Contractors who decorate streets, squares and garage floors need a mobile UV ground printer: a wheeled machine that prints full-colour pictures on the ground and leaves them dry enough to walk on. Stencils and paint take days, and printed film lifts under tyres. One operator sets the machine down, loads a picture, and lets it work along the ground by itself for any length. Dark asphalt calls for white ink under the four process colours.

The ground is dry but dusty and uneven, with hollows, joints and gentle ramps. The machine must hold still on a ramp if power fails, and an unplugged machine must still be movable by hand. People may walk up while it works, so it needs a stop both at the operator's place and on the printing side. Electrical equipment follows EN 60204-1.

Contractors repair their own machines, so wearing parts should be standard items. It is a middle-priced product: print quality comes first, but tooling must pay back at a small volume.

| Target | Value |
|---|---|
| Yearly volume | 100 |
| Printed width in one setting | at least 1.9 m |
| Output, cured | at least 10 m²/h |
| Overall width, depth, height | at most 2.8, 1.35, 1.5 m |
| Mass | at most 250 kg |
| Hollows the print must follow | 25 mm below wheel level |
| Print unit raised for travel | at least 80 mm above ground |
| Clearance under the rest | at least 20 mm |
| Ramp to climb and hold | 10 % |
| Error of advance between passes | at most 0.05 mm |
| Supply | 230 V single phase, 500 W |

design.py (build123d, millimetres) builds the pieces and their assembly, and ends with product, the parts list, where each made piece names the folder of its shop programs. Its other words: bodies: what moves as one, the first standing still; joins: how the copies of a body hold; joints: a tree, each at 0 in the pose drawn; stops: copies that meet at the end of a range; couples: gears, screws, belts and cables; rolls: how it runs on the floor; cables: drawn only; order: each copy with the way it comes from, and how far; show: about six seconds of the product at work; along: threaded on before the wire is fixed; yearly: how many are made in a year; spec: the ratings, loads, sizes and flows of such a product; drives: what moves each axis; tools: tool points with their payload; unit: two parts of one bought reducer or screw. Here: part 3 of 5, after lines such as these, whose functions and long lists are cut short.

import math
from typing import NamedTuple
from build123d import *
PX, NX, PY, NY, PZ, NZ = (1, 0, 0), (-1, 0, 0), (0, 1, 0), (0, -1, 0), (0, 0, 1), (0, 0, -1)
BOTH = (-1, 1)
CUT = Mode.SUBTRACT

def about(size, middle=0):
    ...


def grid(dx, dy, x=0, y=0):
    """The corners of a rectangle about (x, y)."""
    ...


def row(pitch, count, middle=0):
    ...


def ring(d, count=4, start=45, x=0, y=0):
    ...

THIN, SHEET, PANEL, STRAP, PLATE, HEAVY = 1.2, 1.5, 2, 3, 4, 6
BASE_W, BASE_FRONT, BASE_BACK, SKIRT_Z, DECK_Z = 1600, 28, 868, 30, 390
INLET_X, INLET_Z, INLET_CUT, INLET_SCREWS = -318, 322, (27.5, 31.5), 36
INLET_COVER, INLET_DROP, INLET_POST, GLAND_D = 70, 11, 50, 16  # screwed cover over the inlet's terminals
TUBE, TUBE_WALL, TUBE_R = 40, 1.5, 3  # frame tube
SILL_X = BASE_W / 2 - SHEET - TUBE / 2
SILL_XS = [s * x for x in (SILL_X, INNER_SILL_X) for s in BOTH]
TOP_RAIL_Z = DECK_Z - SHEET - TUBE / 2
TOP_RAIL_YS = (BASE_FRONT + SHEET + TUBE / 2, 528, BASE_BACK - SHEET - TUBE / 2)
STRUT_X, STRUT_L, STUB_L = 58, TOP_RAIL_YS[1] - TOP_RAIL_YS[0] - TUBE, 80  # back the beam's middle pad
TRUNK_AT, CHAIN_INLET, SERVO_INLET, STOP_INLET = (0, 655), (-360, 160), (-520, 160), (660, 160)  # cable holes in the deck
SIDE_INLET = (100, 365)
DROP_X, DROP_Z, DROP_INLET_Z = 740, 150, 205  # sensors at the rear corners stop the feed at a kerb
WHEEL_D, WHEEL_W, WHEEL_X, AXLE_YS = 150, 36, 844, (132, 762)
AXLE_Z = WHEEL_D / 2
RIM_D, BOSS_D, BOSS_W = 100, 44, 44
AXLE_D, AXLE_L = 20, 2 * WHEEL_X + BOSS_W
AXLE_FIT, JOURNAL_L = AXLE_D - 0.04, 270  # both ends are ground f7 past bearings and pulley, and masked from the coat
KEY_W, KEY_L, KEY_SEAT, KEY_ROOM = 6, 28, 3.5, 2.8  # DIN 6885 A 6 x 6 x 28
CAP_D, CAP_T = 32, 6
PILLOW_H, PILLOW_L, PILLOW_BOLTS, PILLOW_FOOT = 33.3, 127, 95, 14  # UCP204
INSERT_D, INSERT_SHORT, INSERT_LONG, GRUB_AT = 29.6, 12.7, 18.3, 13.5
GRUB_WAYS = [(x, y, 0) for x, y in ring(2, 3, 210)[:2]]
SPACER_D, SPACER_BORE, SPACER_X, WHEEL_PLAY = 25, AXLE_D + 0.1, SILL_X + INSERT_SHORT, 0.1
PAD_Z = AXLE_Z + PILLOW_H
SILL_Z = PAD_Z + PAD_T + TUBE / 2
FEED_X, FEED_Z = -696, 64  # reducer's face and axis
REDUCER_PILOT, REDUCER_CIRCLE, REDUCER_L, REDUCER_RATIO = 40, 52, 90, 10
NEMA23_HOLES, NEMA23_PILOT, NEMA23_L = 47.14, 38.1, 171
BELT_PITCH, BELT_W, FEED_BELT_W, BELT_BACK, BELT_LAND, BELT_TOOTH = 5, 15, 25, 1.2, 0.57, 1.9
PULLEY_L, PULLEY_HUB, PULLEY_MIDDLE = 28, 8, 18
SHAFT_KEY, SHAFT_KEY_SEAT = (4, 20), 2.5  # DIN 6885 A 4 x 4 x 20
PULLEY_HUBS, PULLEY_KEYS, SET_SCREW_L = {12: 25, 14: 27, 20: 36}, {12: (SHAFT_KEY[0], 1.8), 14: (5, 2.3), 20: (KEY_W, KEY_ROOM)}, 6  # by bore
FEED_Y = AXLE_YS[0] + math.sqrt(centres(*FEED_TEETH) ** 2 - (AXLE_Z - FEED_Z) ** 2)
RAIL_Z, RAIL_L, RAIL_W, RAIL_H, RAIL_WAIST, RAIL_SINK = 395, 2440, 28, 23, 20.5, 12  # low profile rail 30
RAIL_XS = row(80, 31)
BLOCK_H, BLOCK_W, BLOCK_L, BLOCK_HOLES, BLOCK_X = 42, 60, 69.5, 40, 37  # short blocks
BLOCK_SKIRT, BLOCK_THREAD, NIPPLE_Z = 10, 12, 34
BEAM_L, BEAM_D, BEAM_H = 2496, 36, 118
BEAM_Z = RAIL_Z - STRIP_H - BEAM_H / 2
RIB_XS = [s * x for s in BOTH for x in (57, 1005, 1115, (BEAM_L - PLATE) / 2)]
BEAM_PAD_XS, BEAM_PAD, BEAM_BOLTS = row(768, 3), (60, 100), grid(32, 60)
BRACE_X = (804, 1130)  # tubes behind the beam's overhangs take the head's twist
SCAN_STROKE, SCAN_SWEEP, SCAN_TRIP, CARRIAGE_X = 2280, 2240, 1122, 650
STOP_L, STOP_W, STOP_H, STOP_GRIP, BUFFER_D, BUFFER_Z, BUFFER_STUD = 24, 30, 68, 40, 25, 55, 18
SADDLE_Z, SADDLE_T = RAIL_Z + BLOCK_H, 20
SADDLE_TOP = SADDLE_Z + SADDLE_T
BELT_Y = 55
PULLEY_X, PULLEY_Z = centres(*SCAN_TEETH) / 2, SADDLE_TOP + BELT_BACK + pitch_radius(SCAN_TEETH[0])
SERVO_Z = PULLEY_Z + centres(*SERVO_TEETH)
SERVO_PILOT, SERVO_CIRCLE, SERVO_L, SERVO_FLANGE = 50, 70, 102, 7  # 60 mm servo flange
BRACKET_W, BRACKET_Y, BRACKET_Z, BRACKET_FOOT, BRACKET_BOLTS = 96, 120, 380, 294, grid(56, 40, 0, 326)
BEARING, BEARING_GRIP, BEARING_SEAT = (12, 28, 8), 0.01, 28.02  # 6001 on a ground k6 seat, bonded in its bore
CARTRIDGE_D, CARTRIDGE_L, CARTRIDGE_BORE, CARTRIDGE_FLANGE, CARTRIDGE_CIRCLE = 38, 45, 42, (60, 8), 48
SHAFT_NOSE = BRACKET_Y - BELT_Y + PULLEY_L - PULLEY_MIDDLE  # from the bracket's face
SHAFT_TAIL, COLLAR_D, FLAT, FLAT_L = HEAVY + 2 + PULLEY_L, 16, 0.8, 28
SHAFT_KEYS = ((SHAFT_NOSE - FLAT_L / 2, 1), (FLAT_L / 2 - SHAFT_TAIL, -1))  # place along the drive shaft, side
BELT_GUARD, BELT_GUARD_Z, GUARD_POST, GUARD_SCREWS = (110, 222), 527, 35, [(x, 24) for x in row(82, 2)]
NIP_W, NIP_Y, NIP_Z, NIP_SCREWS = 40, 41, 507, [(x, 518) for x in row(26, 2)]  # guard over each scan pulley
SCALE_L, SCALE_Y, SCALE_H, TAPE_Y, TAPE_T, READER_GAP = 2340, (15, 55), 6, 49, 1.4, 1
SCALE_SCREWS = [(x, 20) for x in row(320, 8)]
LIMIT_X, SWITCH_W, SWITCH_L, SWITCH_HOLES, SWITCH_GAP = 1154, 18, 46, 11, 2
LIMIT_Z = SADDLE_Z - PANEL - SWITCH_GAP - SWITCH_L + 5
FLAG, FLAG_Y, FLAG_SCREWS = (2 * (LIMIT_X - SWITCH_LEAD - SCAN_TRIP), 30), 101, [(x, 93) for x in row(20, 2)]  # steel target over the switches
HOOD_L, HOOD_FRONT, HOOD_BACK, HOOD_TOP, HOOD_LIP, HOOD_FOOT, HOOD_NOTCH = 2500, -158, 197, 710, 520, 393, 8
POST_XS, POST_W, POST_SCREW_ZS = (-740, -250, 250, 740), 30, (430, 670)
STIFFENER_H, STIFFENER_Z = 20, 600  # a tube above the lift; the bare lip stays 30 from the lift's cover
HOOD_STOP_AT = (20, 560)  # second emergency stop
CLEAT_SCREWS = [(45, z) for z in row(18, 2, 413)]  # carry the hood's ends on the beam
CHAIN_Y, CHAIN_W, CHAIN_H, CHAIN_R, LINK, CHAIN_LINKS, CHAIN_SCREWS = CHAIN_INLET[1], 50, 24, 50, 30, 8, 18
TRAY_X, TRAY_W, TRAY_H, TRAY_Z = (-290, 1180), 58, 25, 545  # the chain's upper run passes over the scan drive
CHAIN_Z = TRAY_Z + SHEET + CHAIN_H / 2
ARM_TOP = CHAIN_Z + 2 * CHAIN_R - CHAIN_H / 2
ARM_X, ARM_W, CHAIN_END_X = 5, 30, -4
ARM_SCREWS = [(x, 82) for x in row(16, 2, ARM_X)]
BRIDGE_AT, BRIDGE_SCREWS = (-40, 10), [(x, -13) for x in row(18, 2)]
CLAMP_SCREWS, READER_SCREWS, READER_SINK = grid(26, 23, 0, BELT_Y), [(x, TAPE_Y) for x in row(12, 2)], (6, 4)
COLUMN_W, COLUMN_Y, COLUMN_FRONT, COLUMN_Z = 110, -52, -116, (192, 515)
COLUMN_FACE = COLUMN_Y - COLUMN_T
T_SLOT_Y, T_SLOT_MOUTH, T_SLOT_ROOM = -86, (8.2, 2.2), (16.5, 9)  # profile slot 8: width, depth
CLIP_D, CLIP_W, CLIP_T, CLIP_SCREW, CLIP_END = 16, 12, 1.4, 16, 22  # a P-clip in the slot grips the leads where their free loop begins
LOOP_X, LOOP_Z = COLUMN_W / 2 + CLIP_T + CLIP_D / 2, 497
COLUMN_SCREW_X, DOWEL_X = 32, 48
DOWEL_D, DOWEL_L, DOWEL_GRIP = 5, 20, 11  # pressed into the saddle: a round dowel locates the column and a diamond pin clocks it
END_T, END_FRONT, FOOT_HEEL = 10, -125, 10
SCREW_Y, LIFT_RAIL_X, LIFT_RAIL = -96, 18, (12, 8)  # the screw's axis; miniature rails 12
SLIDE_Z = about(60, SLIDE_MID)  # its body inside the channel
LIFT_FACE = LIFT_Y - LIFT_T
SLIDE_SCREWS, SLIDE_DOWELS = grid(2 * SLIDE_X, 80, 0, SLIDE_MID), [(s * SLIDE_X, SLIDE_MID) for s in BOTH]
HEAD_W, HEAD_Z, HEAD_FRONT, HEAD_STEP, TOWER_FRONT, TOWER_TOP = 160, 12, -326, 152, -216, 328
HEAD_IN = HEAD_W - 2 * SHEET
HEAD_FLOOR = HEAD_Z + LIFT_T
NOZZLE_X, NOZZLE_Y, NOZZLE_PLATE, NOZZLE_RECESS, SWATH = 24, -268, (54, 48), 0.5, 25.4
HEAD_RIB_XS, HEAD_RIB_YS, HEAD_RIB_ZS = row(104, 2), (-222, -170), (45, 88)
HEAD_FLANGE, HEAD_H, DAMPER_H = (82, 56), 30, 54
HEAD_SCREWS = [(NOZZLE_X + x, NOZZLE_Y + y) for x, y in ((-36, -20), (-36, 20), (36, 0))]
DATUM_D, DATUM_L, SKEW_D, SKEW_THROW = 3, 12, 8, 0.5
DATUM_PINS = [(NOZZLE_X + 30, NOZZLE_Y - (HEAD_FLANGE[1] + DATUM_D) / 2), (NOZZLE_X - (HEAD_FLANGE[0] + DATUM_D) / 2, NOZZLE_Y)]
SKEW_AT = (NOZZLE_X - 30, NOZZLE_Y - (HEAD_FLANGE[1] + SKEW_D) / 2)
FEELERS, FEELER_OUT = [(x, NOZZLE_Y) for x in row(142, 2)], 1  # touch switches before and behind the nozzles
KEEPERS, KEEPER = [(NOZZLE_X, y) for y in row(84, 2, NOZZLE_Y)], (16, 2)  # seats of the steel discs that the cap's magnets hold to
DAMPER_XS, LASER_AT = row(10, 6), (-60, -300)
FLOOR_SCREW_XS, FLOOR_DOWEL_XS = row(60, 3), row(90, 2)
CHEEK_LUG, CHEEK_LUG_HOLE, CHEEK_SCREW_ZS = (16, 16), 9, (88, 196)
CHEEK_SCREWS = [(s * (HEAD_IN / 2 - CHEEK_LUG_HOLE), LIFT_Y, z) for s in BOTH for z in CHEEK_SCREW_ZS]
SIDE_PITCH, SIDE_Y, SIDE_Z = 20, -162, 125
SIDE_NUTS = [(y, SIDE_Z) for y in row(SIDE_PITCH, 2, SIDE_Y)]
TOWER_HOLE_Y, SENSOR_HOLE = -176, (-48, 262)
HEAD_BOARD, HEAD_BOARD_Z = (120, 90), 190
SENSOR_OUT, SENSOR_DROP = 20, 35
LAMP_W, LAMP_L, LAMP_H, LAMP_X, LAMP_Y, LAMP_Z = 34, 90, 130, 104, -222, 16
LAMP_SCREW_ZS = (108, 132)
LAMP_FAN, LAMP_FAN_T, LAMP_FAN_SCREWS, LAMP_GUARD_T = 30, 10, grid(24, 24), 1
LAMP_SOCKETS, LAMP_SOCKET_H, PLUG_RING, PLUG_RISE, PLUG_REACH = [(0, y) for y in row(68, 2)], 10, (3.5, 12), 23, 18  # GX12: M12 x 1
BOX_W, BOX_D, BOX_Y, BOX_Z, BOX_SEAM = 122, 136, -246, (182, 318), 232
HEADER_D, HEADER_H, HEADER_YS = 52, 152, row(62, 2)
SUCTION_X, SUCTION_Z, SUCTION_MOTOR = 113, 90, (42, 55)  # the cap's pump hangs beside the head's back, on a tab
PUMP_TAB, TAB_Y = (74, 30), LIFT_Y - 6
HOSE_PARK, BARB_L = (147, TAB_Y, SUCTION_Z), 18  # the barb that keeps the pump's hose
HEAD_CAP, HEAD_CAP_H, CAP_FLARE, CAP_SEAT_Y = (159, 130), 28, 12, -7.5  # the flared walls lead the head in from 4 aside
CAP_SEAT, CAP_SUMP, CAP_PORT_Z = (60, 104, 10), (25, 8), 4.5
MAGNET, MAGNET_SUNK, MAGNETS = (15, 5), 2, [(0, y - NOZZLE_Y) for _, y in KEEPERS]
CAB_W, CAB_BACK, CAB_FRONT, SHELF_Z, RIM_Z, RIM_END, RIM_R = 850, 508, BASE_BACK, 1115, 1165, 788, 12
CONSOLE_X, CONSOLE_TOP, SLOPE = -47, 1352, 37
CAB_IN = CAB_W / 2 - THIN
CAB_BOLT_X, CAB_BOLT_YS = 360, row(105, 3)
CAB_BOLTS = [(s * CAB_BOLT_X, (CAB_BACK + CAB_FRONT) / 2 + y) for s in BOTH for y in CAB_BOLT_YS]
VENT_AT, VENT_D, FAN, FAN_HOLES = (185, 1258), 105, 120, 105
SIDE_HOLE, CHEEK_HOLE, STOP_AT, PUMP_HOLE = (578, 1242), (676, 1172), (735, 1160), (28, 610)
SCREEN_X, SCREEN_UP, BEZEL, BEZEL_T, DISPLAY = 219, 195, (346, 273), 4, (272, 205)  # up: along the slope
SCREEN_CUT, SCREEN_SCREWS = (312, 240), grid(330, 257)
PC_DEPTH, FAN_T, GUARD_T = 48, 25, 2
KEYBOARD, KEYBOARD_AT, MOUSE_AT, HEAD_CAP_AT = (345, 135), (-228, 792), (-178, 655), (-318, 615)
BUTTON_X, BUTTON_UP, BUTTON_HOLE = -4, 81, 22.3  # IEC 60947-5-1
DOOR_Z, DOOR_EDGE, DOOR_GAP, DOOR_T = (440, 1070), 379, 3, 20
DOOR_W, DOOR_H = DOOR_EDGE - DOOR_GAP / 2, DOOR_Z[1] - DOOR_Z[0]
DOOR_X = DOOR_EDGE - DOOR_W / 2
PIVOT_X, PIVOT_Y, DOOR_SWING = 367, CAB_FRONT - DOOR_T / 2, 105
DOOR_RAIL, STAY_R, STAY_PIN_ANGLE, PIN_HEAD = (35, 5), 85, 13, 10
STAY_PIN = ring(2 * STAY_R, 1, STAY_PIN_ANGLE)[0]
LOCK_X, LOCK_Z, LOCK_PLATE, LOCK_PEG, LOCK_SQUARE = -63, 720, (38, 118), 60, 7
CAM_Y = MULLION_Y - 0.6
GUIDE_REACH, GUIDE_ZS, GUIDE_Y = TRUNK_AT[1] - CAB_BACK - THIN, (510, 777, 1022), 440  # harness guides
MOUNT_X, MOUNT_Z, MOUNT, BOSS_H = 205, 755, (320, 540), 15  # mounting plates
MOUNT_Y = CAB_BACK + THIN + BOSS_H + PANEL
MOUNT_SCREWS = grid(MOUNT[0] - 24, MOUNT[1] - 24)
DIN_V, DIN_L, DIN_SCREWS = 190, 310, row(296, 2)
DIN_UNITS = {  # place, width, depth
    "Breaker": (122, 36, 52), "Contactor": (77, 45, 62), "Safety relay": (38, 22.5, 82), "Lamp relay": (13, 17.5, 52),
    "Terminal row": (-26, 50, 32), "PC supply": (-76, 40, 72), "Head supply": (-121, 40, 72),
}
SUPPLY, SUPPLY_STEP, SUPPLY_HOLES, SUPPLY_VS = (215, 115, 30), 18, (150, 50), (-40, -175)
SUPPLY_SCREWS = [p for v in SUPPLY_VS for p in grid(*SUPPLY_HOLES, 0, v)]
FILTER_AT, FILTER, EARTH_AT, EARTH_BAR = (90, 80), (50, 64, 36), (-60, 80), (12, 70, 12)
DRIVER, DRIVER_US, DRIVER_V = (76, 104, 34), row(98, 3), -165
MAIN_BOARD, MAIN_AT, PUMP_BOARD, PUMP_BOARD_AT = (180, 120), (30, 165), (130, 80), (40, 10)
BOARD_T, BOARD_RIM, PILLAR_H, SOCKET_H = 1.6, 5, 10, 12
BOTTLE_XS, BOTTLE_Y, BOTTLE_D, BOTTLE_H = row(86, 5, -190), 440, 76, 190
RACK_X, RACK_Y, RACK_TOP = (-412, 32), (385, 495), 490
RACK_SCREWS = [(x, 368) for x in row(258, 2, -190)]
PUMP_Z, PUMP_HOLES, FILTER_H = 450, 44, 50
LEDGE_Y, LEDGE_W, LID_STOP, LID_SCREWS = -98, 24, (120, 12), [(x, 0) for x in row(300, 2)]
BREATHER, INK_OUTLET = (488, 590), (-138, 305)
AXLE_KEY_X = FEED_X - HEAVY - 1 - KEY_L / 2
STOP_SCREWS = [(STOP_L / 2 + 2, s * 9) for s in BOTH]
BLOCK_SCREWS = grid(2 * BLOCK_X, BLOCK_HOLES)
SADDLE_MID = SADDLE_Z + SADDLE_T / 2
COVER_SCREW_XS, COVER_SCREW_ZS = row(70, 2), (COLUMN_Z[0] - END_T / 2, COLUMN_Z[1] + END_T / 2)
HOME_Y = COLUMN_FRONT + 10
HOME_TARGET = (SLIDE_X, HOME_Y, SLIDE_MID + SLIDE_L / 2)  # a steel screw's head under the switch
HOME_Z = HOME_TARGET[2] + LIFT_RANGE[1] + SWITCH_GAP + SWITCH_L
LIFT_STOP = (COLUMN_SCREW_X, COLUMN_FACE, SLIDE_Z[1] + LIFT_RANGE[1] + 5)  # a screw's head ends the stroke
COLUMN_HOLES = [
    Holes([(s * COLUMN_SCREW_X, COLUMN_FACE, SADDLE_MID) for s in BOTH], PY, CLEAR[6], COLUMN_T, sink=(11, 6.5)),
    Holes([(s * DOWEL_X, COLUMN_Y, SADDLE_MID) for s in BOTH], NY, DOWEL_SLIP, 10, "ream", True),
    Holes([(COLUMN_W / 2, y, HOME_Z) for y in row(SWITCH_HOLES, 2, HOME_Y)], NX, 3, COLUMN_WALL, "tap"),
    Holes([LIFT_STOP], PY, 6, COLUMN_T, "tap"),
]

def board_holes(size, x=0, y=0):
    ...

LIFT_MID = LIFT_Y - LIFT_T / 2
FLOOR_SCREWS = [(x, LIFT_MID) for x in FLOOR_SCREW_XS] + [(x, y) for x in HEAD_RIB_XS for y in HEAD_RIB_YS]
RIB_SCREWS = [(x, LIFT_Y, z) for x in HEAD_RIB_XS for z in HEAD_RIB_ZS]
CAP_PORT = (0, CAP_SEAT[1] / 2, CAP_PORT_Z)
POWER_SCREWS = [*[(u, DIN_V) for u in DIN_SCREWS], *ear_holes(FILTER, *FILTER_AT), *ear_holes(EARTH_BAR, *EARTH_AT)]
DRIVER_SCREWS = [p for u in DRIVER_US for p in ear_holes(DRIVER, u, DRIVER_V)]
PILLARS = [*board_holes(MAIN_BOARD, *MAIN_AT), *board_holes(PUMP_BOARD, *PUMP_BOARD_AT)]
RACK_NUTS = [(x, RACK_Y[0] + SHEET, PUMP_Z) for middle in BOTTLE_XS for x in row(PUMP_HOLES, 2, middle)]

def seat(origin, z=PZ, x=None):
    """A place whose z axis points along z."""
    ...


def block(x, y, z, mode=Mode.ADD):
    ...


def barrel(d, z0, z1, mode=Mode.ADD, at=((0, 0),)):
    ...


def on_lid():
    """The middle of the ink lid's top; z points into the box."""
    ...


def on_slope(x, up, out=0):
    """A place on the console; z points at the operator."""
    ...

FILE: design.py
def make_lock_plug():
    end = CAM_Y - CAB_FRONT
    with BuildPart() as plug:
        barrel(14, end, 4)
        barrel(18, 3.05, 7)
        block(about(LOCK_SQUARE), about(LOCK_SQUARE), (end - PLATE + 0.2, end))
        block(about(2), about(9), (0, 7), CUT)
        barrel(5, end - PLATE, end + 7, CUT)
    return plug.part


def make_keyboard():
    with BuildPart() as keyboard:
        with BuildSketch():
            RectangleRounded(*KEYBOARD, 8)
        extrude(amount=12)
        with BuildSketch(Plane.XY.offset(12)):
            with GridLocations(19, 19, 17, 6):
                Rectangle(16, 16)
            with Locations((19, 47.5)):
                Rectangle(92, 16)
        extrude(amount=4)
    return keyboard.part


def make_mouse():
    with BuildPart() as mouse:
        with BuildSketch():
            SlotOverall(108, 62, rotation=90)
        extrude(amount=32)
        fillet(mouse.edges().group_by(Axis.Z)[-1], 24)
    return mouse.part


# Where each copy lies

PLACES, SCREW_SIZES = {}, {}


def fit(piece, *places):
    """Adds copies of a piece and gives their names."""
    had = PLACES.setdefault(piece, [])
    had += places or [Location()]
    return [f"{piece}-{k + 1}" for k in range(len(had) - max(len(places), 1), len(had))]


def screws(kind, d, length, places):
    SCREW_SIZES[name := f"{kind} screw M{d}x{length}"] = kind, d, length
    return fit(name, *places)


def where(copy):
    piece, _, number = copy.rpartition("-")
    return PLACES[piece][int(number) - 1]


def spots(place, points, z=0, flip=False):
    return [place * Pos(x, y, z) * Rot(180 * flip, 0, 0) for x, y in points]


def set_screw(copy, z, shaft_radius):
    return fit("Set screw", where(copy) * seat((shaft_radius + SET_SCREW_L, 0, z), PX))


HERE = Location()

sills = fit("Sill", *[seat((x, (BASE_FRONT + BASE_BACK) / 2, SILL_Z), PY, NX) for x in SILL_XS])
frame_posts = fit("Frame post", *[Pos(x, y, (SILL_Z + TOP_RAIL_Z) / 2) * Rot(0, 0, math.copysign(90, x)) for x in SILL_XS for y in TOP_RAIL_YS])
top_rails = fit("Top rail", *[seat((0, y, TOP_RAIL_Z), PX, NY) for y in TOP_RAIL_YS])
strut = fit("Frame strut", seat((STRUT_X, sum(TOP_RAIL_YS[:2]) / 2, TOP_RAIL_Z), PY))
stub_post = fit("Stub post", Pos(0, TOP_RAIL_YS[0], TOP_RAIL_Z - (TUBE + STUB_L) / 2))
BEARING_XS = SILL_XS, SILL_XS[:2]  # drive axle, trailing axle
bearing_pads = fit("Bearing pad", *[Pos(x, y, PAD_Z) for y, xs in zip(AXLE_YS, BEARING_XS) for x in xs])
feed_pad = fit("Bearing pad", Pos(-SILL_X, FEED_Y, PAD_Z))
base_shell = fit("Base shell")
base_sides = fit("Base side", *[Pos(s * (BASE_W - SHEET) / 2, 0, 0) for s in BOTH])
beam_pads = fit("Beam pad", *[Pos(x, BEAM_D / 2, BEAM_Z) for x in BEAM_PAD_XS])
hood_posts = fit("Hood post", *[Pos(x, 0, 0) for x in POST_XS])
tray_brackets = fit("Tray bracket", *[Pos(x, 0, 0) for x in POST_XS[1:]])
cabinet_nuts = fit("Clinch nut M6", *spots(HERE, CAB_BOLTS, DECK_Z - SHEET, True))
deck_nuts = fit("Clinch nut M4", *spots(HERE, RACK_SCREWS, DECK_Z - SHEET, True))
deck_grommets = fit("Large grommet", *spots(HERE, [TRUNK_AT, CHAIN_INLET, SERVO_INLET], DECK_Z - SHEET / 2)) + fit("Grommet", Pos(*INK_OUTLET, DECK_Z - SHEET / 2))
deck_grommets += fit("Small grommet", Pos(*STOP_INLET, DECK_Z - SHEET / 2))
deck_grommets += fit("Small grommet", *[seat((s * DROP_X, BASE_BACK - SHEET / 2, DROP_INLET_Z), PY) for s in BOTH])
side_grommets = fit("Small grommet", *[seat((s * (BASE_W - SHEET) / 2, *SIDE_INLET), (s, 0, 0)) for s in BOTH])

INLET, INLET_EARS = seat((INLET_X, BASE_BACK, INLET_Z), PY, NX), [(x, 0) for x in row(INLET_SCREWS, 2)]
COVER_BACK = INLET * Pos(0, 0, -SHEET - INLET_POST - THIN)
inlet, inlet_cover = fit("Mains inlet", INLET), fit("Inlet cover", COVER_BACK * Pos(0, -INLET_DROP))
inlet_pillars = fit("Inlet pillar", *spots(COVER_BACK, INLET_EARS, THIN))
gland = fit("Cable gland", COVER_BACK * Rot(180, 0, 90)) + fit("Gland nut", COVER_BACK * Pos(0, 0, THIN) * Rot(0, 0, 90))
inlet_nuts = fit("Nut M3", *spots(COVER_BACK, INLET_EARS, 0, True))
inlet_screws = screws("Black", 3, 10, spots(INLET, INLET_EARS, 3))
guides = fit("Harness guide", seat((TRUNK_AT[0], GUIDE_Y, DECK_Z - SHEET), NZ), *[seat((TRUNK_AT[0], CAB_BACK + THIN, z), PY) for z in GUIDE_ZS])
guide_grommets = fit("Guide grommet", *[where(guide) * seat((0, 0, GUIDE_REACH), PY) for guide in guides])

FEED_WAY = Vector(0, FEED_Y - AXLE_YS[0], FEED_Z - AXLE_Z).normalized()


def axle_set(piece, y, xs, way):
    """One axle with its bearings and wheels."""
    at = seat((0, y, AXLE_Z), PX, way)
    ends = [at * seat((0, 0, 0), (0, 0, s), (s, 0, 0)) for s in BOTH]
    wheels = [end * Pos(0, 0, WHEEL_X) for end in ends]
    housings = [seat((x, y, AXLE_Z), (-s, 0, 0), (0, -s, 0)) for x, s in zip(xs, BOTH * 2)]
    inserts = fit("Pillow insert", *housings)
    return {
        "axle": fit(piece, at),
        "inserts": inserts,
        "grubs": fit("Bearing set screw", *[housing * seat((0, 0, GRUB_AT), out, PZ) * Pos(0, 0, AXLE_FIT / 2 + SET_SCREW_L) for housing in housings for out in GRUB_WAYS]),
        "spacers": fit("Wheel spacer", *[end * Pos(0, 0, SPACER_X) for end in ends]),
        "keys": fit("Key", *[wheel * Pos(0, AXLE_D / 2 - KEY_SEAT, 0) for wheel in wheels]),
        "hubs": fit("Wheel hub", *wheels),
        "tyres": fit("Tyre", *wheels),
        "caps": fit("Wheel cap", *[end * Pos(0, 0, WHEEL_X + BOSS_W / 2) for end in ends]),
        "screws": screws("Button", 8, 25, [end * Pos(0, 0, WHEEL_X + BOSS_W / 2 + CAP_T) for end in ends]),
    }


def pad_bolts(pads, grip, length):
    places = [p for pad in pads for p in spots(where(pad), [(0, y) for y in row(PILLOW_BOLTS, 2)], -grip, True)]
    return fit("Washer M10", *places), screws("Cap", 10, length, [p * Pos(0, 0, 2) for p in places])


axles = [axle_set(*each_axle) for each_axle in zip(("Axle", "Trailing axle"), AXLE_YS, BEARING_XS, (FEED_WAY, PY))]
pillows = fit("Pillow block", *PLACES["Pillow insert"])
pillow_washers, pillow_bolts = pad_bolts(bearing_pads, PILLOW_FOOT, 30)
feed_washers, feed_bolts = pad_bolts(feed_pad, HEAVY, 20)
FEED_HUB_X = AXLE_KEY_X + KEY_L / 2
axle_key = fit("Key", where("Axle-1") * Pos(0, AXLE_D / 2 - KEY_SEAT, AXLE_KEY_X))
axle_pulley = fit("Axle pulley", seat((FEED_HUB_X, AXLE_YS[0], AXLE_Z), NX, -FEED_WAY))
axle_grub = set_screw(axle_pulley[0], PULLEY_HUB / 2, AXLE_FIT / 2)
feed_bracket = fit("Feed bracket", Pos(0, FEED_Y, 0))
REDUCER = seat((FEED_X, FEED_Y, FEED_Z), NX, NY)
FEED_MOTOR = REDUCER * Pos(0, 0, -REDUCER_L)
reducer = fit("Feed reducer", REDUCER) + fit("Reducer input", REDUCER) + fit("Reducer output", seat(REDUCER.position, NX, -FEED_WAY))
feed_motor = fit("Feed motor", FEED_MOTOR) + fit("Feed rotor", FEED_MOTOR)
reducer_screws = screws("Cap", 5, 14, spots(REDUCER, ring(REDUCER_CIRCLE), HEAVY))
feed_motor_screws = screws("Cap", 4, 12, spots(FEED_MOTOR, grid(NEMA23_HOLES, NEMA23_HOLES), -5, True))
feed_pulley = fit("Feed pulley", seat((FEED_HUB_X, FEED_Y, FEED_Z), NX, -FEED_WAY))
feed_grub = set_screw(feed_pulley[0], PULLEY_HUB / 2, 7)
feed_belt = fit("Feed belt", seat((FEED_HUB_X - PULLEY_MIDDLE - (FEED_BELT_W - BELT_W) / 2, AXLE_YS[0], AXLE_Z), PX, FEED_WAY))

beam = fit("Beam", Pos(0, 0, BEAM_Z))
ribs = fit("Beam rib", *[Pos(x, 0, BEAM_Z) for x in RIB_XS])
braces = fit("Beam brace", *[seat((s * sum(BRACE_X) / 2, (BEAM_D + TUBE) / 2, BEAM_Z + 30), PX, NY) for s in BOTH])
cleats = fit("Hood cleat", *[Pos(s * (HOOD_L / 2 - THIN - PLATE / 2), 0, 0) for s in BOTH])
strip = fit("Rail strip", Pos(0, 0, RAIL_Z))
WEB = seat((0, BEAM_D / 2 - PLATE, 0), NY)
beam_bolts = screws("Painted", 8, 12, spots(WEB, [(pad + x, BEAM_Z + z) for pad in BEAM_PAD_XS for x, z in BEAM_BOLTS]))
rail = fit("Scan rail", Pos(0, 0, RAIL_Z))
rail_screws = screws("Cap", 8, 20, [Pos(x, 0, RAIL_Z + RAIL_H - RAIL_SINK) for x in RAIL_XS])
RAIL_ENDS = [seat((s * RAIL_L / 2, 0, RAIL_Z), PZ, (s, 0, 0)) for s in BOTH]
end_stops = fit("End stop", *RAIL_ENDS)
stop_screws = screws("Cap", 5, 50, [p for end in RAIL_ENDS for p in spots(end, STOP_SCREWS, STOP_GRIP)])
buffers = fit("Buffer", *[end * seat((0, 0, BUFFER_Z), NX) for end in RAIL_ENDS])
scale_bar = fit("Scale bar", Pos(0, 0, RAIL_Z))
scale_screws = screws("Button", 4, 16, spots(HERE, SCALE_SCREWS, RAIL_Z + SCALE_H))
tape = fit("Magnetic tape", Pos(0, TAPE_Y, RAIL_Z + SCALE_H))


def limit_switch(place):
    return fit("Limit switch", place), screws("Cap", 3, 25, spots(place, [(x, 0) for x in row(SWITCH_HOLES, 2)], SWITCH_W))


limits = [limit_switch(seat((s * LIMIT_X, BRACKET_Y, LIMIT_Z), NY)) for s in BOTH]


def pulley_end(side, kind):
    """The bracket, cartridge, bearings, shaft and pulley at one end of the beam."""
    x = side * PULLEY_X
    at = seat((x, BRACKET_Y, PULLEY_Z), NY)
    seats = [at * Pos(0, 0, z) for z in (0, CARTRIDGE_BORE - BEARING[2])]
    pulley = fit("Scan pulley", at * Pos(0, 0, SHAFT_NOSE - PULLEY_L))
    bolts = [(x + a, z) for a, z in BRACKET_BOLTS]
    return {
        "bracket": fit(f"{kind} bracket", Pos(x, 0, 0)),
        "gusset": fit("Bracket gusset", Pos(x, 0, 0)),
        "cartridge": fit("Bearing cartridge", at),
        "outers": fit("Bearing outer ring", *seats),
        "inners": fit("Bearing inner ring", *seats),
        "shaft": fit("Idler shaft" if kind == "Idler" else "Drive shaft", at),
        "pulley": pulley,
        "grub": set_screw(pulley[0], PULLEY_HUB / 2, BEARING[0] / 2 - FLAT),
        "screws": screws("Cap", 5, 14, spots(at, ring(CARTRIDGE_CIRCLE), -HEAVY, True)),
        "washers": fit("Washer M6", *spots(WEB, bolts)),
        "bolts": screws("Painted", 6, 12, spots(WEB, bolts, 1.6)),
        "guard": fit("Pulley guard", Pos(x, 0, 0)),
        "guard screws": screws("Button", 4, 6, [seat((x + a, BRACKET_Y - THIN, z), NY) for a, z in NIP_SCREWS]),
    }


drive_end, idler_end = pulley_end(-1, "Servo"), pulley_end(1, "Idler")
drive_end["keys"] = fit("Shaft key", *[where("Drive shaft-1") * seat((0, side * (BEARING[0] / 2 - SHAFT_KEY_SEAT), z), PZ, (side, 0, 0)) for z, side in SHAFT_KEYS])
lug = fit("Tension lug", Pos(PULLEY_X - BRACKET_W / 2, BRACKET_Y, PULLEY_Z))
jack_screw = screws("Cap", 4, 25, [seat((PULLEY_X - CARTRIDGE_FLANGE[0] / 2 - 25, BRACKET_Y - CARTRIDGE_FLANGE[1] / 2, PULLEY_Z), NX)])
SERVO = seat((-PULLEY_X, BRACKET_Y, SERVO_Z), PY, NX)
STAGE_Y = BRACKET_Y + SHAFT_TAIL - PULLEY_L
servo = fit("Scan servo", SERVO) + fit("Servo rotor", SERVO)
servo_washers = fit("Washer M5", *spots(SERVO, ring(SERVO_CIRCLE), HEAVY))
servo_screws = screws("Cap", 5, 20, spots(SERVO, ring(SERVO_CIRCLE), HEAVY + 1))
servo_nuts = fit("Nut M5", *spots(SERVO, ring(SERVO_CIRCLE), -SERVO_FLANGE, True))
servo_pulley = fit("Servo pulley", SERVO * Pos(0, 0, STAGE_Y - BRACKET_Y))
servo_grub = set_screw(servo_pulley[0], PULLEY_HUB / 2, 7)
large_pulley = fit("Reduction pulley", seat((-PULLEY_X, STAGE_Y, PULLEY_Z), PY))
large_grub = set_screw(large_pulley[0], PULLEY_HUB / 2, BEARING[0] / 2 - FLAT)
servo_belt = fit("Servo belt", seat((-PULLEY_X, STAGE_Y + PULLEY_MIDDLE, PULLEY_Z), PY, PZ))
GUARD = seat((-PULLEY_X, BRACKET_Y + HEAVY, BELT_GUARD_Z), PY, NX)
guard_pillars = fit("Guard pillar", *spots(GUARD, GUARD_SCREWS))
belt_guard = fit("Belt guard", GUARD * Pos(0, 0, GUARD_POST + THIN) * Rot(0, 180, 0))
guard_screws = screws("Button", 3, 6, spots(GUARD, GUARD_SCREWS, GUARD_POST + THIN))
scan_belt = fit("Scan belt", seat((-PULLEY_X, BELT_Y, PULLEY_Z), NY))

CHAIN_FEET = [(0, y) for y in row(CHAIN_SCREWS, 2)]
tray = fit("Chain tray", Pos(0, CHAIN_Y, TRAY_Z))
tray_screws = screws("Button", 4, 6, [p for x in POST_XS[2:] for p in spots(where(tray[0]) * Pos(x, 0, 0), CHAIN_FEET, SHEET)])
chain_start = fit("Chain fixed end", where(tray[0]) * Pos(POST_XS[1], 0, SHEET))
chain_start_screws = screws("Button", 4, 10, spots(where(chain_start[0]), CHAIN_FEET, 3))
hood = fit("Hood")
hood_ends = fit("Hood end", Pos((THIN - HOOD_L) / 2, 0, 0)) + fit("Hood stop end", Pos((HOOD_L - THIN) / 2, 0, 0))
hood_stiffener = fit("Hood stiffener", seat((0, HOOD_FRONT + THIN + TUBE / 2, STIFFENER_Z + STIFFENER_H / 2), PX, NZ))
hood_screws = screws("Painted", 4, 6, [seat((x, HOOD_BACK, z), PY) for x in POST_XS for z in POST_SCREW_ZS] + [seat((s * HOOD_L / 2, y, z), (s, 0, 0)) for s in BOTH for y, z in CLEAT_SCREWS])

CAR = Pos(CARRIAGE_X, 0, 0)
blocks = fit("Rail block", *[CAR * seat((s * BLOCK_X, 0, RAIL_Z), PZ, (s, 0, 0)) for s in BOTH])
nipples = fit("Grease nipple", *[where(runner) * seat((BLOCK_L / 2, 0, NIPPLE_Z), PX) for runner in blocks])
saddle = fit("Saddle", CAR)
saddle_screws = screws("Cap", 8, 30, spots(CAR, BLOCK_SCREWS, SADDLE_TOP))
reader = fit("Scale reader", CAR * Pos(0, TAPE_Y, SADDLE_Z))
reader_screws = screws("Cap", 3, 20, spots(CAR, READER_SCREWS, SADDLE_TOP - READER_SINK[1]))
clamp = fit("Belt clamp", CAR * Pos(0, BELT_Y, SADDLE_TOP))
clamp_screws = screws("Cap", 4, 20, spots(CAR, CLAMP_SCREWS, SADDLE_TOP + 10))
arm = fit("Chain arm", CAR)
arm_screws = screws("Cap", 5, 16, spots(CAR, ARM_SCREWS, SADDLE_TOP + PLATE))
flag = fit("Scan flag", CAR * Pos(0, 0, SADDLE_Z))
flag_screws = screws("Button", 4, 8, spots(CAR, FLAG_SCREWS, SADDLE_Z - PANEL, True))
bridge = fit("Cable bridge", CAR * Pos(*BRIDGE_AT, SADDLE_TOP))
bridge_grommet = fit("Guide grommet", CAR * seat((*BRIDGE_AT, CHAIN_Z + 2 * CHAIN_R), NY))
bridge_screws = screws("Button", 4, 10, spots(where(bridge[0]), BRIDGE_SCREWS, STRAP))
chain_end = fit("Chain moving end", CAR * Pos(CHAIN_END_X, CHAIN_Y, ARM_TOP))
chain_end_screws = screws("Button", 4, 8, spots(where(chain_end[0]), CHAIN_FEET, 3))
column = fit("Lift column", CAR)
PIN_SEATS = [CAR * seat((s * DOWEL_X, COLUMN_Y + DOWEL_GRIP, SADDLE_MID), NY) for s in BOTH]
dowels = fit("Dowel", PIN_SEATS[0]) + fit("Diamond pin", PIN_SEATS[1])
column_screws = screws("Cap", 6, 20, [CAR * seat((s * COLUMN_SCREW_X, COLUMN_FACE + COLUMN_HOLES[0].sink[1], SADDLE_MID), NY) for s in BOTH])
lift_foot = fit("Lift foot", CAR * Pos(0, 0, COLUMN_Z[0]))
lift_crown = fit("Lift crown", CAR * Pos(0, 0, COLUMN_Z[1]))
lift_rails = fit("Lift rail", *[CAR * Pos(s * LIFT_RAIL_X, 0, 0) for s in BOTH])
lift_cover = fit("Lift cover", CAR)
cover_screws = screws("Button", 4, 8, [CAR * seat((x, END_FRONT - PANEL, z), NY) for x in COVER_SCREW_XS for z in COVER_SCREW_ZS])
screw_bush = fit("Screw bush", CAR * Pos(0, SCREW_Y, COLUMN_Z[0] - END_T))
LIFT_MOTOR = CAR * seat((0, SCREW_Y, COLUMN_Z[1] + END_T), NZ)
lift_motor = fit("Lift motor", LIFT_MOTOR) + fit("Lift screw", LIFT_MOTOR)
home_switch, home_screws = limit_switch(CAR * seat((COLUMN_W / 2, HOME_Y, HOME_Z), PX, NY))
lift_stop = screws("Cap", 6, 10, [CAR * seat(LIFT_STOP, NY)])
CLIP = CAR * seat((COLUMN_W / 2, T_SLOT_Y, LOOP_Z), PX, NZ)
clip, clip_nut = fit("Cable clip", CLIP), fit("Hammer nut", CLIP * Pos(CLIP_SCREW, 0, -T_SLOT_MOUTH[1]))
clip_washer = fit("Washer M5", CLIP * Pos(CLIP_SCREW, 0, 2 * CLIP_T + 0.2))
clip_screw = screws("Button", 5, 10, [where(clip_washer[0]) * Pos(0, 0, 1)])

slide = fit("Lift slide", CAR)
home_target = screws("Cap", 5, 12, [CAR * Pos(*HOME_TARGET)])
lift_nut = fit("Lift nut", CAR * Pos(0, SCREW_Y, SLIDE_Z[1]))
lift_plate = fit("Lift plate", CAR)
PLATE_FACE = CAR * seat((0, LIFT_FACE, 0), NY)
slide_screws = screws("Cap", 5, 20, spots(PLATE_FACE, SLIDE_SCREWS))
slide_dowels = fit("Dowel", *spots(PLATE_FACE, SLIDE_DOWELS, -20))
floor_dowels = fit("Datum pin", *[CAR * seat((x, LIFT_MID, HEAD_FLOOR + DATUM_L / 2), NZ) for x in FLOOR_DOWEL_XS])
head_plate = fit("Head plate", CAR)
head_ribs = fit("Head rib", *[CAR * Pos(x, 0, 0) for x in HEAD_RIB_XS])
rib_screws = screws("Painted", 4, 16, [CAR * seat(p, PY) for p in RIB_SCREWS])
floor_screws = screws("Cap", 4, 12, spots(CAR, FLOOR_SCREWS, HEAD_Z + 4.5, True))
print_head = fit("Print head", CAR * Pos(NOZZLE_X, NOZZLE_Y, HEAD_FLOOR))
datum_pins = fit("Datum pin", *spots(CAR, DATUM_PINS, HEAD_Z + 1))
skew_screw = fit("Skew screw", CAR * Pos(*SKEW_AT, HEAD_FLOOR))
feelers = fit("Touch switch", *spots(CAR, FEELERS, HEAD_FLOOR))
keepers = fit("Magnet keeper", *spots(CAR, KEEPERS, HEAD_Z))
park_barb = fit("Hose barb", CAR * seat(HOSE_PARK, NY))
head_screws = screws("Cap", 3, 10, spots(CAR, HEAD_SCREWS, HEAD_FLOOR + 4))
dampers = fit("Damper", *[where(print_head[0]) * Pos(x, 0, HEAD_H) for x in DAMPER_XS])
laser = fit("Laser pointer", CAR * Pos(*LASER_AT, HEAD_FLOOR))


def board_on_pillars(piece, place, size):
    holes = board_holes(size)
    return fit("Board pillar", *spots(place, holes)), fit(piece, place * Pos(0, 0, PILLAR_H)), screws("Button", 3, 6, spots(place, holes, PILLAR_H + BOARD_T))


head_board = board_on_pillars("Head board", PLATE_FACE * Pos(0, HEAD_BOARD_Z), HEAD_BOARD)
head_cover = fit("Head cover", CAR)
cheeks = fit("Head cheek", *[CAR * Pos(s * (HEAD_W - SHEET) / 2, 0, 0) for s in BOTH])
cheek_nuts = fit("Clinch nut M4", *[CAR * seat((s * HEAD_IN / 2, y, z), (-s, 0, 0)) for s in BOTH for y, z in SIDE_NUTS])
cheek_lugs = fit("Cheek lug", *[CAR * seat((s * HEAD_IN / 2, LIFT_FACE, z), (0, 0, -s), (-s, 0, 0)) for s in BOTH for z in CHEEK_SCREW_ZS])
cheek_screws = screws("Painted", 4, 16, [CAR * seat(p, PY) for p in CHEEK_SCREWS])
edge_trim = fit("Edge trim", CAR * Pos(0, TOWER_HOLE_Y, TOWER_TOP - SHEET / 2))
head_grommet = fit("Small grommet", CAR * seat((SENSOR_HOLE[0], TOWER_FRONT + SHEET / 2, SENSOR_HOLE[1]), NY))
BOX = CAR * Pos((HEAD_W + BOX_W) / 2, BOX_Y, 0)
bottle_box = fit("Bottle tray", BOX * Pos(0, 0, BOX_Z[0])) + fit("Bottle cover", BOX * seat((0, 0, BOX_Z[1]), NZ))
bottle_nest = fit("Bottle nest", BOX * Pos(0, 0, BOX_Z[0] + 25))
headers = [name for piece, y in zip(("Header bottle", "Waste bottle"), HEADER_YS) for name in fit(piece, BOX * Pos(0, y, BOX_Z[0] + THIN))]
header_tops = [name for piece, bottle in zip(("Header cap plate", "Waste cap plate"), headers) for name in fit(piece, where(bottle) * Pos(0, 0, HEADER_H - 1))]
pump_tab = fit("Pump tab", CAR)
SUCTION = CAR * seat((SUCTION_X, TAB_Y, SUCTION_Z), NY)
suction_pump = fit("Suction pump", SUCTION)
suction_screws = screws("Button", 3, 6, spots(SUCTION, [(x, 0) for x in row(PUMP_HOLES, 2)], 2))
lamp_bracket = fit("Lamp bracket", CAR)
lamp = fit("UV lamp", CAR * Pos(LAMP_X, LAMP_Y, LAMP_Z))
LAMP_TOP = where(lamp[0]) * Pos(0, -LAMP_L / 2, LAMP_H)
lamp_fan, lamp_guard = fit("Lamp fan", LAMP_TOP), fit("Lamp guard", LAMP_TOP * Pos(0, 0, LAMP_FAN_T))
lamp_fan_screws = screws("Button", 3, 16, spots(LAMP_TOP, LAMP_FAN_SCREWS, LAMP_FAN_T + LAMP_GUARD_T))
lamp_sockets = fit("Lamp socket", *spots(LAMP_TOP, LAMP_SOCKETS))
lamp_plugs = fit("Lamp signal plug", where(lamp_sockets[0])) + fit("Lamp power plug", where(lamp_sockets[1]) * Rot(0, 0, 180))
lamp_screws = screws("Button", 4, 10, [CAR * seat((LAMP_X, LAMP_Y + PLATE, z), PY) for z in LAMP_SCREW_ZS])
lamp_bracket_screws = screws("Button", 4, 8, [CAR * seat((HEAD_W / 2 + PLATE, y, z), PX) for y, z in SIDE_NUTS])
SENSOR_SEATS = [CAR * seat((-HEAD_W / 2, SIDE_Y, SIDE_Z), PZ, NX), CAR * Pos(LAMP_X + LAMP_W / 2, LAMP_Y - LAMP_L / 2, SIDE_Z)]
sensor_brackets = fit("Sensor bracket", *SENSOR_SEATS)
sensor_screws = screws("Button", 4, 8, [at * seat((PANEL, y, 0), PX) for at in SENSOR_SEATS for y in row(SIDE_PITCH, 2)])
sensors = fit("Floor sensor", *[at * Pos(SENSOR_OUT, 0, -SENSOR_DROP) for at in SENSOR_SEATS])
sensor_nuts = fit("Sensor nut", *[where(s) * Pos(0, 0, PANEL) for s in sensors], *[where(s) * Rot(180, 0, 0) for s in sensors])
DROP_SEATS = [seat((s * DROP_X, BASE_BACK, DROP_Z), PZ, PY) for s in BOTH]
drop_brackets = fit("Sensor bracket", *DROP_SEATS)
drop_screws = screws("Button", 4, 8, [at * seat((PANEL, y, 0), PX) for at in DROP_SEATS for y in row(SIDE_PITCH, 2)])
drop_screw_nuts = fit("Nut M4", *[at * seat((-SHEET, y, 0), NX) for at in DROP_SEATS for y in row(SIDE_PITCH, 2)])
drop_sensors = fit("Floor sensor", *[at * Pos(SENSOR_OUT, 0, -SENSOR_DROP) for at in DROP_SEATS])
drop_sensor_nuts = fit("Sensor nut", *[where(s) * Pos(0, 0, PANEL) for s in drop_sensors], *[where(s) * Rot(180, 0, 0) for s in drop_sensors])

cabinet_shell, cabinet_front, mullion, ink_box = fit("Cabinet shell"), fit("Cabinet front"), fit("Mullion"), fit("Ink box")
console_cheek = fit("Console cheek", Pos(CONSOLE_X, 0, 0))
shelf = fit("Shelf", Pos(0, 0, SHELF_Z))
cabinet_feet = fit("Cabinet foot", *[seat((s * CAB_BOLT_X, (CAB_BACK + CAB_FRONT) / 2, DECK_Z), PZ, (s, 0, 0)) for s in BOTH])
cabinet_bolts = screws("Button", 6, 10, spots(HERE, CAB_BOLTS, DECK_Z + STRAP))
PIVOTS = [seat((s * PIVOT_X, PIVOT_Y, z - up * DOOR_GAP), (0, 0, up), (up, 0, 0)) for s in BOTH for z, up in zip(DOOR_Z, (1, -1))]
door_rails = fit("Door rail", Pos(0, PIVOT_Y, DOOR_Z[0] - DOOR_GAP - DOOR_RAIL[1]), Pos(0, PIVOT_Y, DOOR_Z[1] + DOOR_GAP))
pivot_washers = fit("Pivot washer", *PIVOTS[::2])
pivot_screws = fit("Pivot screw", *PIVOTS)
stay_pins = fit("Pivot screw", *[Pos(-math.copysign(STAY_PIN[0], at.position.X), -STAY_PIN[1], 0) * at for at in PIVOTS])
stays = fit("Door stay", *[seat((s * PIVOT_X, PIVOT_Y, z), (0, 0, s), (-s, 0, 0)) for s in BOTH for z in about(DOOR_H - 2 * THIN - PLATE, sum(DOOR_Z) / 2)])
doors = fit("Lock door", seat((-DOOR_X, CAB_FRONT, sum(DOOR_Z) / 2), NY)) + fit("Plain door", seat((DOOR_X, CAB_FRONT, sum(DOOR_Z) / 2), NY))
rebate = fit("Door rebate", Pos(0, CAB_FRONT - DOOR_T, sum(DOOR_Z) / 2))
LOCK = seat((LOCK_X, CAB_FRONT, LOCK_Z), PY, NX)
lock = fit("Lock body", LOCK) + fit("Lock plug", LOCK)
lock_nut = fit("Panel nut", *spots(LOCK, [(0, 0)], -THIN, True))
lock_cam = fit("Lock cam", seat((LOCK_X, CAM_Y, LOCK_Z), PY))
cam_screw = screws("Button", 5, 8, [seat((LOCK_X, CAM_Y - PLATE, LOCK_Z), NY)])
EARTH_POINTS = [
    *[seat((s * (PIVOT_X - 60), CAB_FRONT - THIN, DOOR_Z[0] + 90), NY, NZ) for s in BOTH],
    where(cabinet_feet[1]) * seat((0, -50, STRAP), PZ, NX),
    seat((INLET_X - 80, TOP_RAIL_YS[2] - TUBE / 2, TOP_RAIL_Z), NY, NZ),
]
earth_studs = fit("Earth stud", *EARTH_POINTS)
earth_tags = fit("Ring tag", *[at * Pos(0, 0, 1) for at in EARTH_POINTS])
earth_nuts = fit("Nut M4", *[at * Pos(0, 0, 1.8) for at in EARTH_POINTS])
SCREEN, BUTTON, STOP = on_slope(SCREEN_X, SCREEN_UP), on_slope(BUTTON_X, BUTTON_UP), seat((CONSOLE_X, *STOP_AT), NX)
panel_pc = fit("Panel PC", SCREEN) + fit("Touchscreen", SCREEN * Pos(0, 0, 1))
screen_nuts = fit("Clinch nut M4", *spots(SCREEN, SCREEN_SCREWS, -THIN, True))
screen_screws = screws("Black", 4, 10, spots(SCREEN, SCREEN_SCREWS, BEZEL_T))
buttons = fit("Power button", BUTTON) + fit("Emergency stop", STOP)
button_nuts = fit("Panel nut", *[p for at in (BUTTON, STOP) for p in spots(at, [(0, 0)], -THIN, True)])
HOOD_STOP = seat((HOOD_L / 2, *HOOD_STOP_AT), PX)
hood_stop = fit("Emergency stop", HOOD_STOP) + fit("Panel nut", *spots(HOOD_STOP, [(0, 0)], -THIN, True))
VENT = seat((VENT_AT[0], CAB_BACK + THIN, VENT_AT[1]), PY, NX)
fan, fan_guard = fit("Fan", VENT), fit("Fan guard", VENT * Pos(0, 0, FAN_T))
fan_screws = screws("Painted", 4, 35, spots(VENT, grid(FAN_HOLES, FAN_HOLES), -THIN, True))
fan_nuts = fit("Nut M4", *spots(VENT, grid(FAN_HOLES, FAN_HOLES), FAN_T + GUARD_T))
cabinet_grommets = fit("Blind grommet", seat((CAB_IN + THIN / 2, *SIDE_HOLE), PX)) + fit("Grommet", seat((PUMP_HOLE[0], CAB_BACK + THIN / 2, PUMP_HOLE[1]), NY), seat((CONSOLE_X + THIN / 2, *CHEEK_HOLE), NX))
keyboard = fit("Keyboard", Pos(*KEYBOARD_AT, SHELF_Z))
mouse = fit("Mouse", Pos(*MOUSE_AT, SHELF_Z))
head_cap = fit("Head cap", Pos(*HEAD_CAP_AT, SHELF_Z + HEAD_CAP_H + THIN * math.sin(math.radians(CAP_FLARE))) * Rot(0, 0, -25) * Rot(180, 0, 0))
CUP = where(head_cap[0]) * Pos(NOZZLE_X, CAP_SEAT_Y, THIN)
cap_seat, cap_seal, cap_barb = fit("Cap seat", CUP), fit("Cap seal", CUP * Pos(0, 0, CAP_SEAT[2])), fit("Hose barb", CUP * seat(CAP_PORT, PY))
cap_magnets = fit("Cap magnet", *spots(CUP, MAGNETS, CAP_SEAT[2] - MAGNET_SUNK))

POWER, CONTROL = [seat((s * MOUNT_X, MOUNT_Y, MOUNT_Z), PY, NX) for s in BOTH]
bosses = fit("Weld boss", *[p for at in (POWER, CONTROL) for p in spots(at, MOUNT_SCREWS, -PANEL - BOSS_H)])
mount_screws = screws("Button", 6, 10, [p for at in (POWER, CONTROL) for p in spots(at, MOUNT_SCREWS)])
power_plate, control_plate = fit("Power plate", POWER), fit("Control plate", CONTROL)
power_nuts = fit("Clinch nut M4", *spots(POWER, POWER_SCREWS, -PANEL, True))
control_nuts = fit("Clinch nut M4", *spots(CONTROL, DRIVER_SCREWS, -PANEL, True)) + fit("Clinch nut M3", *spots(CONTROL, PILLARS, -PANEL, True))
din_rail = fit("DIN rail", POWER * Pos(0, DIN_V))
din_screws = screws("Button", 4, 6, spots(POWER, POWER_SCREWS[:2], 1))
din_units = [name for piece, (u, _, _) in DIN_UNITS.items() for name in fit(piece, POWER * Pos(u, DIN_V))]
power_units = fit("Mains filter", POWER * Pos(*FILTER_AT)) + fit("Earth bar", POWER * Pos(*EARTH_AT))
power_screws = screws("Button", 4, 6, spots(POWER, POWER_SCREWS[2:], 2))
supplies = fit("Logic supply", POWER * Pos(0, SUPPLY_VS[0])) + fit("Drive supply", POWER * Pos(0, SUPPLY_VS[1]))
supply_screws = screws("Button", 4, 6, spots(POWER, SUPPLY_SCREWS, -PANEL, True))
drivers = [name for piece, u in zip(("Lift driver", "Feed driver", "Servo driver"), DRIVER_US) for name in fit(piece, CONTROL * Pos(u, DRIVER_V))]
driver_screws = screws("Button", 4, 6, spots(CONTROL, DRIVER_SCREWS, 2))
main_board = board_on_pillars("Main board", CONTROL * Pos(*MAIN_AT), MAIN_BOARD)
pump_board = board_on_pillars("Pump board", CONTROL * Pos(*PUMP_BOARD_AT), PUMP_BOARD)

rack = fit("Ink rack")
rack_nuts = fit("Clinch nut M3", *[seat(p, PY) for p in RACK_NUTS])
rack_screws = screws("Button", 4, 6, spots(HERE, RACK_SCREWS, DECK_Z + SHEET))
bottles = fit("White bottle", Pos(BOTTLE_XS[0], BOTTLE_Y, DECK_Z)) + fit("Ink bottle", *[Pos(x, BOTTLE_Y, DECK_Z) for x in BOTTLE_XS[1:]])
pumps = fit("Ink pump", *[seat((x, RACK_Y[0], PUMP_Z), NY) for x in BOTTLE_XS])
pump_screws = screws("Button", 3, 6, [p for pump in pumps for p in spots(where(pump), [(x, 0) for x in row(PUMP_HOLES, 2)], 2)])
filters = fit("Ink filter", *[where(pump) * seat((10, 17, 20), PY) for pump in pumps])
ink_lid = fit("Ink lid", on_lid())
LEDGE = on_lid() * Pos(0, LEDGE_Y, THIN)
lid_ledge, lid_stop = fit("Lid ledge", LEDGE), fit("Lid stop", LEDGE * Pos(0, LEDGE_W / 2))
lid_nuts = fit("Clinch nut M4", *spots(LEDGE, LID_SCREWS, STRAP))
lid_screws = screws("Painted", 4, 10, spots(LEDGE, LID_SCREWS, -THIN, True))


# Order of assembly


def put(names, way=PZ, travel=80):
    return {"put": names, "from": list(way), "travel": travel}


def led(names, *moves):
    """A step with several straight moves, from the copies' place outward."""
    return {"put": names, "path": [list(move) for move in moves]}


def each(names, travel=30, sign=1):
    """Steps that bring copies in along their own z axes, those of one direction together."""
    ways = {}
    for name in names:
        ways.setdefault(tuple(round(sign * v, 4) + 0 for v in where(name).z_axis.direction), []).append(name)
    return [put(alike, way, travel) for way, alike in ways.items()]


def driven_in(names):
    return each(names, SCREW_SIZES[names[0].rpartition("-")[0]][2] + 2)


def built(name, first, steps, way=PZ, travel=150):
    return [{"group": name, "steps": [{"put": first}, *steps]}, put([f"@{name}"], way, travel)]


def board_steps(board):
    return [*each(board[0], 10), *each(board[1]), *driven_in(board[2])]


def axle_steps(k, extra):
    parts = axles[k]
    housings = pillows[k * len(BEARING_XS[0]):]
    bearings = [put([housing, insert], (s, 0, 0), JOURNAL_L + 20) for housing, insert, s in zip(housings, parts["inserts"], BOTH * 2)]
    return built(f"axle {k + 1}", parts["axle"], [*bearings[2:], *extra, *bearings[:2], *each(parts["grubs"], 10)], NZ, 150)


def wheel_steps(k):
    parts = axles[k]
    keys = put(parts["keys"], where(parts["axle"][0]).y_axis.direction, 15)
    wheels = [put([hub, tyre], (s, 0, 0), 60) for hub, tyre, s in zip(parts["hubs"], parts["tyres"], BOTH)]
    return [*each(parts["spacers"], 90), keys, *wheels, *each(parts["caps"]), *driven_in(parts["screws"])]


def inlet_steps():
    group, _ = built("inlet cover", inlet_cover, each(gland, 60))
    below = (0, 0, -340)
    return [*each(inlet, 40), led(inlet_pillars, (0, -20, 0), below), *driven_in(inlet_screws), group, led(["@inlet cover"], (0, -62, 0), below), led(inlet_nuts, (0, -10, 0), below)]


def pulley_end_steps(name, end, limit, extra, welded=()):
    shaft = built(f"{name} shaft", end["shaft"], [put([end["inners"][i], end["outers"][i]], way, 50) for i, way in enumerate((PY, NY))], PY, 90)
    cartridge = built(f"{name} cartridge", end["cartridge"], shaft, NY, 50)
    keys = [put([key], where(key).y_axis.direction, 15) for key in end.get("keys", [])]
    steps = [put(end["gusset"], NZ, 100), *welded, *cartridge, *driven_in(end["screws"]), *keys, put(end["pulley"], NY, 35), *each(end["grub"], 12), *each(limit[0]), *driven_in(limit[1]), *extra]
    return [*built(name, end["bracket"], steps, PY, 200), *each(end["washers"]), *driven_in(end["bolts"])]


def by_screen(name, first):
    way = SCREEN.position - where(name).position - Vector(first)
    return led([name], first, (0, way.Y, 0), (way.X, 0, 0), (0, 0, way.Z + 150))


def earth_steps(i):
    return [*each([earth_studs[i]]), *each([earth_tags[i]]), *each([earth_nuts[i]])]


def door_steps(name, i, steps):
    """A door is offered up standing open, and swung shut."""
    group, hang = built(name, [doors[i]], [put(stays[2 * i:2 * i + 2], NY), *steps, *earth_steps(i)], PY, 120)
    return [group, {**hang, "turn": {"at": [BOTH[i] * PIVOT_X, PIVOT_Y, 0], "axis": [0, 0, -BOTH[i]], "angle": 90}}]


OUT_BY_DOOR = (0, 0, -300), (0, 380, 0)
# Each weldment is finished and coated before its grommets, tags and nuts go on; the steps list these with their panels
ORDER = [
    {"put": top_rails[:1]}, put(frame_posts[::3], NZ), put(sills, NZ), put(frame_posts[1::3] + frame_posts[2::3]), put(top_rails[1:]), put(strut), put(stub_post + bearing_pads + feed_pad, NZ), *earth_steps(3),
    *built("shell", base_shell, [*each(cabinet_nuts + deck_nuts), put(hood_posts), put(tray_brackets, NY), put(guides[:1], NZ), *each(guide_grommets[:1])], PZ, 400),
    put(beam_pads, NY), put(base_sides[:1], NX), put(base_sides[1:], PX), *each(deck_grommets + side_grommets), *inlet_steps(),
    put(drop_brackets, PY), *driven_in(drop_screws), led(drop_screw_nuts, (0, -10, 0), (0, 0, -340)), put(drop_sensors, NZ, 50), *each(drop_sensor_nuts, 32),
    *axle_steps(0, [put(axle_key, where("Axle-1").y_axis.direction, 15), put(axle_pulley, NX, 180), *each(axle_grub, 12)]),
    *axle_steps(1, []), *each(pillow_washers), *driven_in(pillow_bolts),
    *built("feed drive", feed_bracket, [put(reducer, PX), *driven_in(reducer_screws), put(feed_motor, PX), *driven_in(feed_motor_screws), put(feed_pulley, NX, 40), *each(feed_grub, 12)], NZ),
    *each(feed_washers), *driven_in(feed_bolts), {"put": feed_belt, "in_place": "wound"},  # it hangs on the axle from before that is lifted in
    *wheel_steps(0), *wheel_steps(1),
    *built("beam", beam, [put(ribs, NY), put(cleats + braces, PY), put(strip)], NY), *driven_in(beam_bolts),
    put(rail), *driven_in(rail_screws), *built("scale", scale_bar, [put(tape)], PZ, 80), *driven_in(scale_screws), put(blocks, PX, 720), *each(nipples, 10),
    put(end_stops), *driven_in(stop_screws), *each(buffers, 20),
    *pulley_end_steps("scan drive", drive_end, limits[0], [
        put(servo, NY, 40), *each(servo_washers), *driven_in(servo_screws), *each(servo_nuts, 12), put(servo_pulley + large_pulley, PY, 40), *each(servo_grub + large_grub, 12), {"put": servo_belt, "in_place": "wound"},
        *each(guard_pillars, 10), put(belt_guard, PY), *driven_in(guard_screws)]),
    *pulley_end_steps("scan idler", idler_end, limits[1], driven_in(jack_screw), [put(lug, NY)]),
    put(tray, PZ, 60), *driven_in(tray_screws), put(chain_start, PZ, 40), *driven_in(chain_start_screws),
    *built("saddle", saddle, [*each(dowels), put(reader, NZ), *driven_in(reader_screws), put(flag, NZ), *driven_in(flag_screws), put(arm), *driven_in(arm_screws), put(chain_end), *driven_in(chain_end_screws)], PZ, 80),
    *driven_in(saddle_screws), {"put": scan_belt, "in_place": "wound"}, led(clamp, (0, 0, 12), (0, -40, 0), (0, 0, 60)), *driven_in(clamp_screws),
    put(bridge), *driven_in(bridge_screws), *each(bridge_grommet), put(drive_end["guard"] + idler_end["guard"], NY, 160), *driven_in(drive_end["guard screws"] + idler_end["guard screws"]),
    *built("lift", column + lift_foot + lift_crown + lift_rails + screw_bush + lift_motor + slide + lift_nut, [
        *driven_in(home_target), *each(slide_dowels), *each(home_switch), *driven_in(home_screws), *driven_in(lift_stop)], NY),
    *driven_in(column_screws), put(lift_cover, NY), *driven_in(cover_screws),  # the module's cover comes off for its mounting screws
    {**put(clip_nut, PX, 20), "turn": {"at": list(where(clip_nut[0]).position), "axis": PX, "angle": 90}}, *each(clip), *each(clip_washer), *driven_in(clip_screw),
    *built("print unit", lift_plate, [
        *each(floor_dowels), put(head_ribs, NY), *driven_in(rib_screws), *built("head plate", head_plate, [put(keepers, NZ), put(datum_pins), *each(skew_screw)], NZ), *driven_in(floor_screws),
        put(feelers), put(print_head), *driven_in(head_screws), put(dampers), put(laser)], NY),
    *driven_in(slide_screws), *board_steps(head_board),
    *built("head housing", head_cover, [
        *[step for i, s in enumerate(BOTH) for step in built(f"cheek {i + 1}", [cheeks[i]], [put(cheek_nuts[2 * i:2 * i + 2] + cheek_lugs[2 * i:2 * i + 2], (-s, 0, 0))], (s, 0, 0))],
        *built("bottle tray", bottle_box[:1], [put(bottle_nest)], PX), put(bottle_box[1:] + pump_tab, PX), put(edge_trim, PY), *each(head_grommet),
        *each(park_barb), *each(suction_pump), *driven_in(suction_screws),
        *built("lamp", lamp_bracket, [put(lamp + lamp_fan + lamp_sockets, NY), *driven_in(lamp_screws), put(lamp_guard), *driven_in(lamp_fan_screws), put(lamp_plugs)], NY, 200),
        *driven_in(lamp_bracket_screws),
        put(sensor_brackets[:1], NX), put(sensor_brackets[1:], PX), *driven_in(sensor_screws), put(sensors, NZ, 50), *each(sensor_nuts, 32)], NY, 220),
    led(cheek_screws[:2], (0, 20, 0), (-150, 0, 0), (0, -300, 0)), *driven_in(cheek_screws[2:]), put(headers + header_tops, PZ, 160),
    *built("ink rack", rack, [*each(rack_nuts), *each(pumps), *driven_in(pump_screws), *each(filters)]), *driven_in(rack_screws),
    *built("cabinet", cabinet_shell, [
        *each(bosses + guides[1:]), *each(guide_grommets[1:]), put(cabinet_feet, NZ), *each(earth_studs[2:3]), *built("ink box", ink_box, built("lid ledge", lid_ledge, each(lid_nuts)), NY),
        *built("front", cabinet_front, [*each(screen_nuts), put(door_rails, NY), put(mullion, NY)], PY, 400), put(shelf, PY, 400), put(console_cheek, PZ, 260)], PZ, 400),
    led(cabinet_bolts, (0, 0, 80), (0, 320, 0)), *each(cabinet_grommets), *each(earth_tags[2:3]), *each(earth_nuts[2:3]),
    led(fan, (0, 22, 0), *OUT_BY_DOOR), led(fan_guard, (0, 12, 0), *OUT_BY_DOOR), *driven_in(fan_screws), led(fan_nuts, (0, 12, 0), *OUT_BY_DOOR), *each(buttons, 45),
    *[led([nut], where(nut).z_axis.direction * 45, (90, 0, 0), *OUT_BY_DOOR) for nut in button_nuts],
    *built("power plate", power_plate, [
        *each(power_nuts), *each(din_rail), *driven_in(din_screws), *each(din_units), *each(power_units), *driven_in(power_screws), *each(supplies), *driven_in(supply_screws)], PY, 400),
    *built("control plate", control_plate, [*each(control_nuts), *each(drivers), *driven_in(driver_screws), *board_steps(main_board), *board_steps(pump_board)], PY, 400),
    *driven_in(mount_screws), *each(pivot_washers),
    *door_steps("plain door", 1, [put(rebate, NY)]), *door_steps("lock door", 0, [*each(lock, 40), *each(lock_nut)]),
    *[by_screen(name, where(name).z_axis.direction * 15) for name in pivot_screws + stay_pins], by_screen(lock_cam[0], (0, -8, 0)), by_screen(cam_screw[0], (0, -12, 0)),
    *each(panel_pc, 70), *driven_in(screen_screws),
    put(bottles, PZ, 280), *built("ink lid", ink_lid, each(lid_stop), PZ, 80), *driven_in(lid_screws),
    *built("hood", hood, [put(hood_stiffener, NZ), put(hood_ends[:1], NX), put(hood_ends[1:], PX), *each(hood_stop, 45)], PZ, 340), *driven_in(hood_screws),
    put(keyboard, PY, 160), put(mouse), *built("head cap", head_cap, [*each(cap_seat), *each(cap_seal + cap_magnets), *each(cap_barb)]),
]


def pairs(first, second, how):
    """Joins each of the first copies to the one second copy, or to its own."""
    return [[a, second[k * len(second) // len(first)], how] for k, a in enumerate(first)]
